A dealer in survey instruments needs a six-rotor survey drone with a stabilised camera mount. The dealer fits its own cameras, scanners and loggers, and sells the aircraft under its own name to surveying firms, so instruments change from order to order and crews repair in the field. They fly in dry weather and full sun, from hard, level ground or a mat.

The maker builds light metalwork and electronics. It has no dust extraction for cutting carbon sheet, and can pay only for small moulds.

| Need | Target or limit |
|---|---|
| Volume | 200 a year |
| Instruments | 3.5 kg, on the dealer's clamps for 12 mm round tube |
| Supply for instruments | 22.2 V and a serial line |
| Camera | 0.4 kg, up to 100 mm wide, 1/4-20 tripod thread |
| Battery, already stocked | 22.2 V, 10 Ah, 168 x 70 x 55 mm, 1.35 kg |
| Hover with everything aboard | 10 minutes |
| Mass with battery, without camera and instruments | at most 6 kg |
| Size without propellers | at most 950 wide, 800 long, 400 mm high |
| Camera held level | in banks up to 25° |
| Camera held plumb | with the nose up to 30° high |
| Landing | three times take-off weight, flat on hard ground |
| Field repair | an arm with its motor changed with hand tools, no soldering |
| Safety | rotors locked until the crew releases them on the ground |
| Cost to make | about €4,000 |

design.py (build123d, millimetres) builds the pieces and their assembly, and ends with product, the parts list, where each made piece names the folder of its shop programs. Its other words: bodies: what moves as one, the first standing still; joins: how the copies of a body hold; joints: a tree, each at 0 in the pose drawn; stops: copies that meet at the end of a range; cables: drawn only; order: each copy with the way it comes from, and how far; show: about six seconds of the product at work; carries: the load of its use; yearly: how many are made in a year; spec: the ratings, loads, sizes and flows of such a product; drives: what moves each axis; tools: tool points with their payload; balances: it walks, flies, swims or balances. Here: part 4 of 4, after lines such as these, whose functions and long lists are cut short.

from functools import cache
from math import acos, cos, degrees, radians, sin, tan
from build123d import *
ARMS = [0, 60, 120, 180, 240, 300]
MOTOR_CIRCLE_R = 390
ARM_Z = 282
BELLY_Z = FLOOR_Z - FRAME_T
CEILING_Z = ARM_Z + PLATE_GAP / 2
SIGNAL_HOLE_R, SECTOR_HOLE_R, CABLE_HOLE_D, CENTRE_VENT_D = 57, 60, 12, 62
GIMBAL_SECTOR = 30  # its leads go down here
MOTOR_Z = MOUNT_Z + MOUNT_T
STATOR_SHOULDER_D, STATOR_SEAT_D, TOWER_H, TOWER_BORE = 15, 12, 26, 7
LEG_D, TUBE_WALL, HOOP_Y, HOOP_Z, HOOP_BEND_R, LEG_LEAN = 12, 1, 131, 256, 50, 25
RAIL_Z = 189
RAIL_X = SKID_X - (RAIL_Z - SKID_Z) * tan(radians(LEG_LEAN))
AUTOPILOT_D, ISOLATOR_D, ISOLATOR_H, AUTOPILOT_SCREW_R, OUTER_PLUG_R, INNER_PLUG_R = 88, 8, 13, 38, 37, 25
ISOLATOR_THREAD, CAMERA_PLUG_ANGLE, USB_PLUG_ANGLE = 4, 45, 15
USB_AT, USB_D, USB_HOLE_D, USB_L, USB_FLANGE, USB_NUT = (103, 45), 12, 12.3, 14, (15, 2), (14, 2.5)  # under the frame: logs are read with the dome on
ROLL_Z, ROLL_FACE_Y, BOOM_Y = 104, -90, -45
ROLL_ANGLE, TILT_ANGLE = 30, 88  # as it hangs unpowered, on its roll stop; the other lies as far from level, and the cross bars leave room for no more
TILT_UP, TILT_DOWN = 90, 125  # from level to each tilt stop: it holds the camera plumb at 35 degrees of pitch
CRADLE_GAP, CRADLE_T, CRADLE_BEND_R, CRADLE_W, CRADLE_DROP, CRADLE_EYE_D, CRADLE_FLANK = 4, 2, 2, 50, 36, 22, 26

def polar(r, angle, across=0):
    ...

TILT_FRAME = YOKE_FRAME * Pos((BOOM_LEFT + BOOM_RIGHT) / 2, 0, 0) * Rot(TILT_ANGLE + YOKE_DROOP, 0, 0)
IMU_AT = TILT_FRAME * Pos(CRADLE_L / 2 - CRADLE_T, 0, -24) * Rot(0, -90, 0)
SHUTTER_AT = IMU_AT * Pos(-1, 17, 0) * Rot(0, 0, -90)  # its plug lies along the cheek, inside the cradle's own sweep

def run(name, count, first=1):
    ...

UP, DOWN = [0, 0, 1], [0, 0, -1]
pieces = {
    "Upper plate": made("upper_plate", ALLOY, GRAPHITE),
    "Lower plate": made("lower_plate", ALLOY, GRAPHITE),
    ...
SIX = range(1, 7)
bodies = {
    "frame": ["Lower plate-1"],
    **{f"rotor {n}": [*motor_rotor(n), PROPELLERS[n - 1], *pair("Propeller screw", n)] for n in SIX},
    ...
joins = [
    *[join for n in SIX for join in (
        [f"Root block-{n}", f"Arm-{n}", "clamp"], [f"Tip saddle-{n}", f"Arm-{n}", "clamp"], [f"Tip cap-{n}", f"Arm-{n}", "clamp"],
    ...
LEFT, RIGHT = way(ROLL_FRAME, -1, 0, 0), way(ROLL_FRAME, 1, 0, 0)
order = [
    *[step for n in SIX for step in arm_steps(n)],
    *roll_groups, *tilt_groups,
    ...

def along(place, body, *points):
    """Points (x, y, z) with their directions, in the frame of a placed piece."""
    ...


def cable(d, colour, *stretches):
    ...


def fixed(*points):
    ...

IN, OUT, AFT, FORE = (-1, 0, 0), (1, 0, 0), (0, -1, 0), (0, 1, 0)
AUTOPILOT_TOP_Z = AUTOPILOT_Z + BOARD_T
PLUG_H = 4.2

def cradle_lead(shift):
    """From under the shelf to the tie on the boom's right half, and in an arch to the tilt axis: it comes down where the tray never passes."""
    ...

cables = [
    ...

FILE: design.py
    cable(1.2, "black", along(Rot(0, 0, CAMERA_PLUG_ANGLE), "frame", ((OUTER_PLUG_R, 0, AUTOPILOT_TOP_Z + PLUG_H), UP), ((OUTER_PLUG_R + 11, -6, AUTOPILOT_TOP_Z + PLUG_H + 11), (1, -0.5, 0))),
          along(Rot(0, 0, GIMBAL_SECTOR), "frame", *[((SECTOR_HOLE_R + 0.5, 2.8, z), DOWN) for z in (AUTOPILOT_TOP_Z, BELLY_Z - 10)]), cradle_lead(1.5),
          along(IMU_AT, "cradle", ((10, 3, 7), IN)), along(SHUTTER_AT, "cradle", ((3.5, -3, 4), AFT))),
    cable(2.2, "black", along(Rot(0, 0, USB_PLUG_ANGLE), "frame", ((OUTER_PLUG_R, 0, AUTOPILOT_TOP_Z + PLUG_H), UP), ((OUTER_PLUG_R + 11, 6, AUTOPILOT_TOP_Z + PLUG_H + 11), (1, 0.5, 0))),
          along(Rot(0, 0, GIMBAL_SECTOR), "frame", *[((SECTOR_HOLE_R, -2.8, z), DOWN) for z in (AUTOPILOT_TOP_Z, CEILING_Z - 2)], ((SECTOR_HOLE_R + 14, -6, ARM_Z - 1), (1, -0.3, 0))),
          fixed(((USB_AT[0] - USB_D / 2, USB_AT[1], BELLY_Z + USB_L - 3), OUT))),
]

ROTOR = dict(rated=0.35, peak=0.55, speed=6800 * 6)  # N m, degrees a second
GIMBAL_SPEED = 300
ROLL_RANGE, TILT_RANGE = [0, 2 * ROLL_ANGLE], [-TILT_DOWN - TILT_ANGLE, TILT_UP - TILT_ANGLE]
CAMERA_AT = TILT_FRAME * Pos(12, 0, CRADLE_T - CRADLE_DROP + 35)  # the mass centre of a compact camera, 100 wide and facing +y: it lies right of the tripod screw, and balances the tilt motor


def spin(turns, seconds, **gimbal):
    return {"move": {**{f"rotor {n}": 360 * turns * (-1 if n % 2 else 1) for n in SIX}, **gimbal}, "seconds": seconds, "steady": True}


product = {
    "name": "Six-rotor survey drone",
    "yearly": 200,
    "pieces": pieces,
    "bodies": bodies,
    "joins": joins,
    "joints": [
        *[{"name": f"rotor {n}", "type": "hinge", "on": "frame", "moves": f"rotor {n}", "at": [*polar(MOTOR_CIRCLE_R, a), MOTOR_Z + TOWER_H / 2], "axis": UP} for n, a in zip(SIX, ARMS)],
        {"name": "gimbal roll", "type": "hinge", "on": "frame", "moves": "roll frame", "at": [0, ROLL_FACE_Y, ROLL_Z], "axis": [0, 1, 0], "range": ROLL_RANGE},  # 30 degrees each way, the autopilot's limit of bank; at its stops, however tilted, it is 2.5 from the cross bars and clear of the ground
        {"name": "gimbal tilt", "type": "hinge", "on": "roll frame", "moves": "cradle", "at": list(TILT_FRAME.position), "axis": RIGHT, "range": TILT_RANGE}],  # from 35 degrees past straight down to straight up
    "stops": [*[{"joint": "gimbal roll", "at": end, "between": ["Roll stop pad-1", "Roll housing-1"]} for end in ROLL_RANGE],
              *[{"joint": "gimbal tilt", "at": end, "between": ["Cradle-1", "Tilt stop pad-1"]} for end in TILT_RANGE]],
    "drives": [
        *[{"joint": f"rotor {n}", "by": [f"Stator core-{n}", f"Rotor magnets-{n}"], **ROTOR} for n in SIX],
        {"joint": "gimbal roll", "by": ["Roll stator-1", "Roll rotor-1"], "rated": 0.25, "peak": 0.6, "speed": GIMBAL_SPEED},
        {"joint": "gimbal tilt", "by": ["Tilt stator-1", "Tilt rotor-1"], "rated": 0.1, "peak": 0.25, "speed": GIMBAL_SPEED}],
    "tools": [{"on": "Cradle-1", "at": list(CAMERA_AT.position), "payload_kg": 0.4},
              *[{"on": f"Rail-{n}", "at": [s * RAIL_X, 0, RAIL_Z - LEG_D / 2], "payload_kg": 3.5 / 2} for n, s in ((1, 1), (2, -1))]],
    "balances": True,
    "cables": cables,
    "order": order,
    "show": [spin(3, 1.5, **{"gimbal roll": ROLL_ANGLE, "gimbal tilt": -TILT_ANGLE}), spin(7, 1.5, **{"gimbal roll": ROLL_ANGLE + 25, "gimbal tilt": -TILT_ANGLE - 45}),
             spin(11, 1.5, **{"gimbal roll": ROLL_ANGLE, "gimbal tilt": -TILT_ANGLE - 110}), spin(15, 1.5, **{"gimbal roll": 0, "gimbal tilt": 0})],
    "carries": [{"on": run("Rail", 2), "newtons": 35}, {"on": ["Battery tray-1"], "newtons": 25}],
    "spec": {
        "grams": 4800,
        "size": [None, None, 375], "volts": 22.2, "watts": 1090, "run_hours": 0.17,
        "loads": [{"on": "Motor mount-1", "newtons": 26, "way": UP}]},  # full thrust; the six arms are alike
}
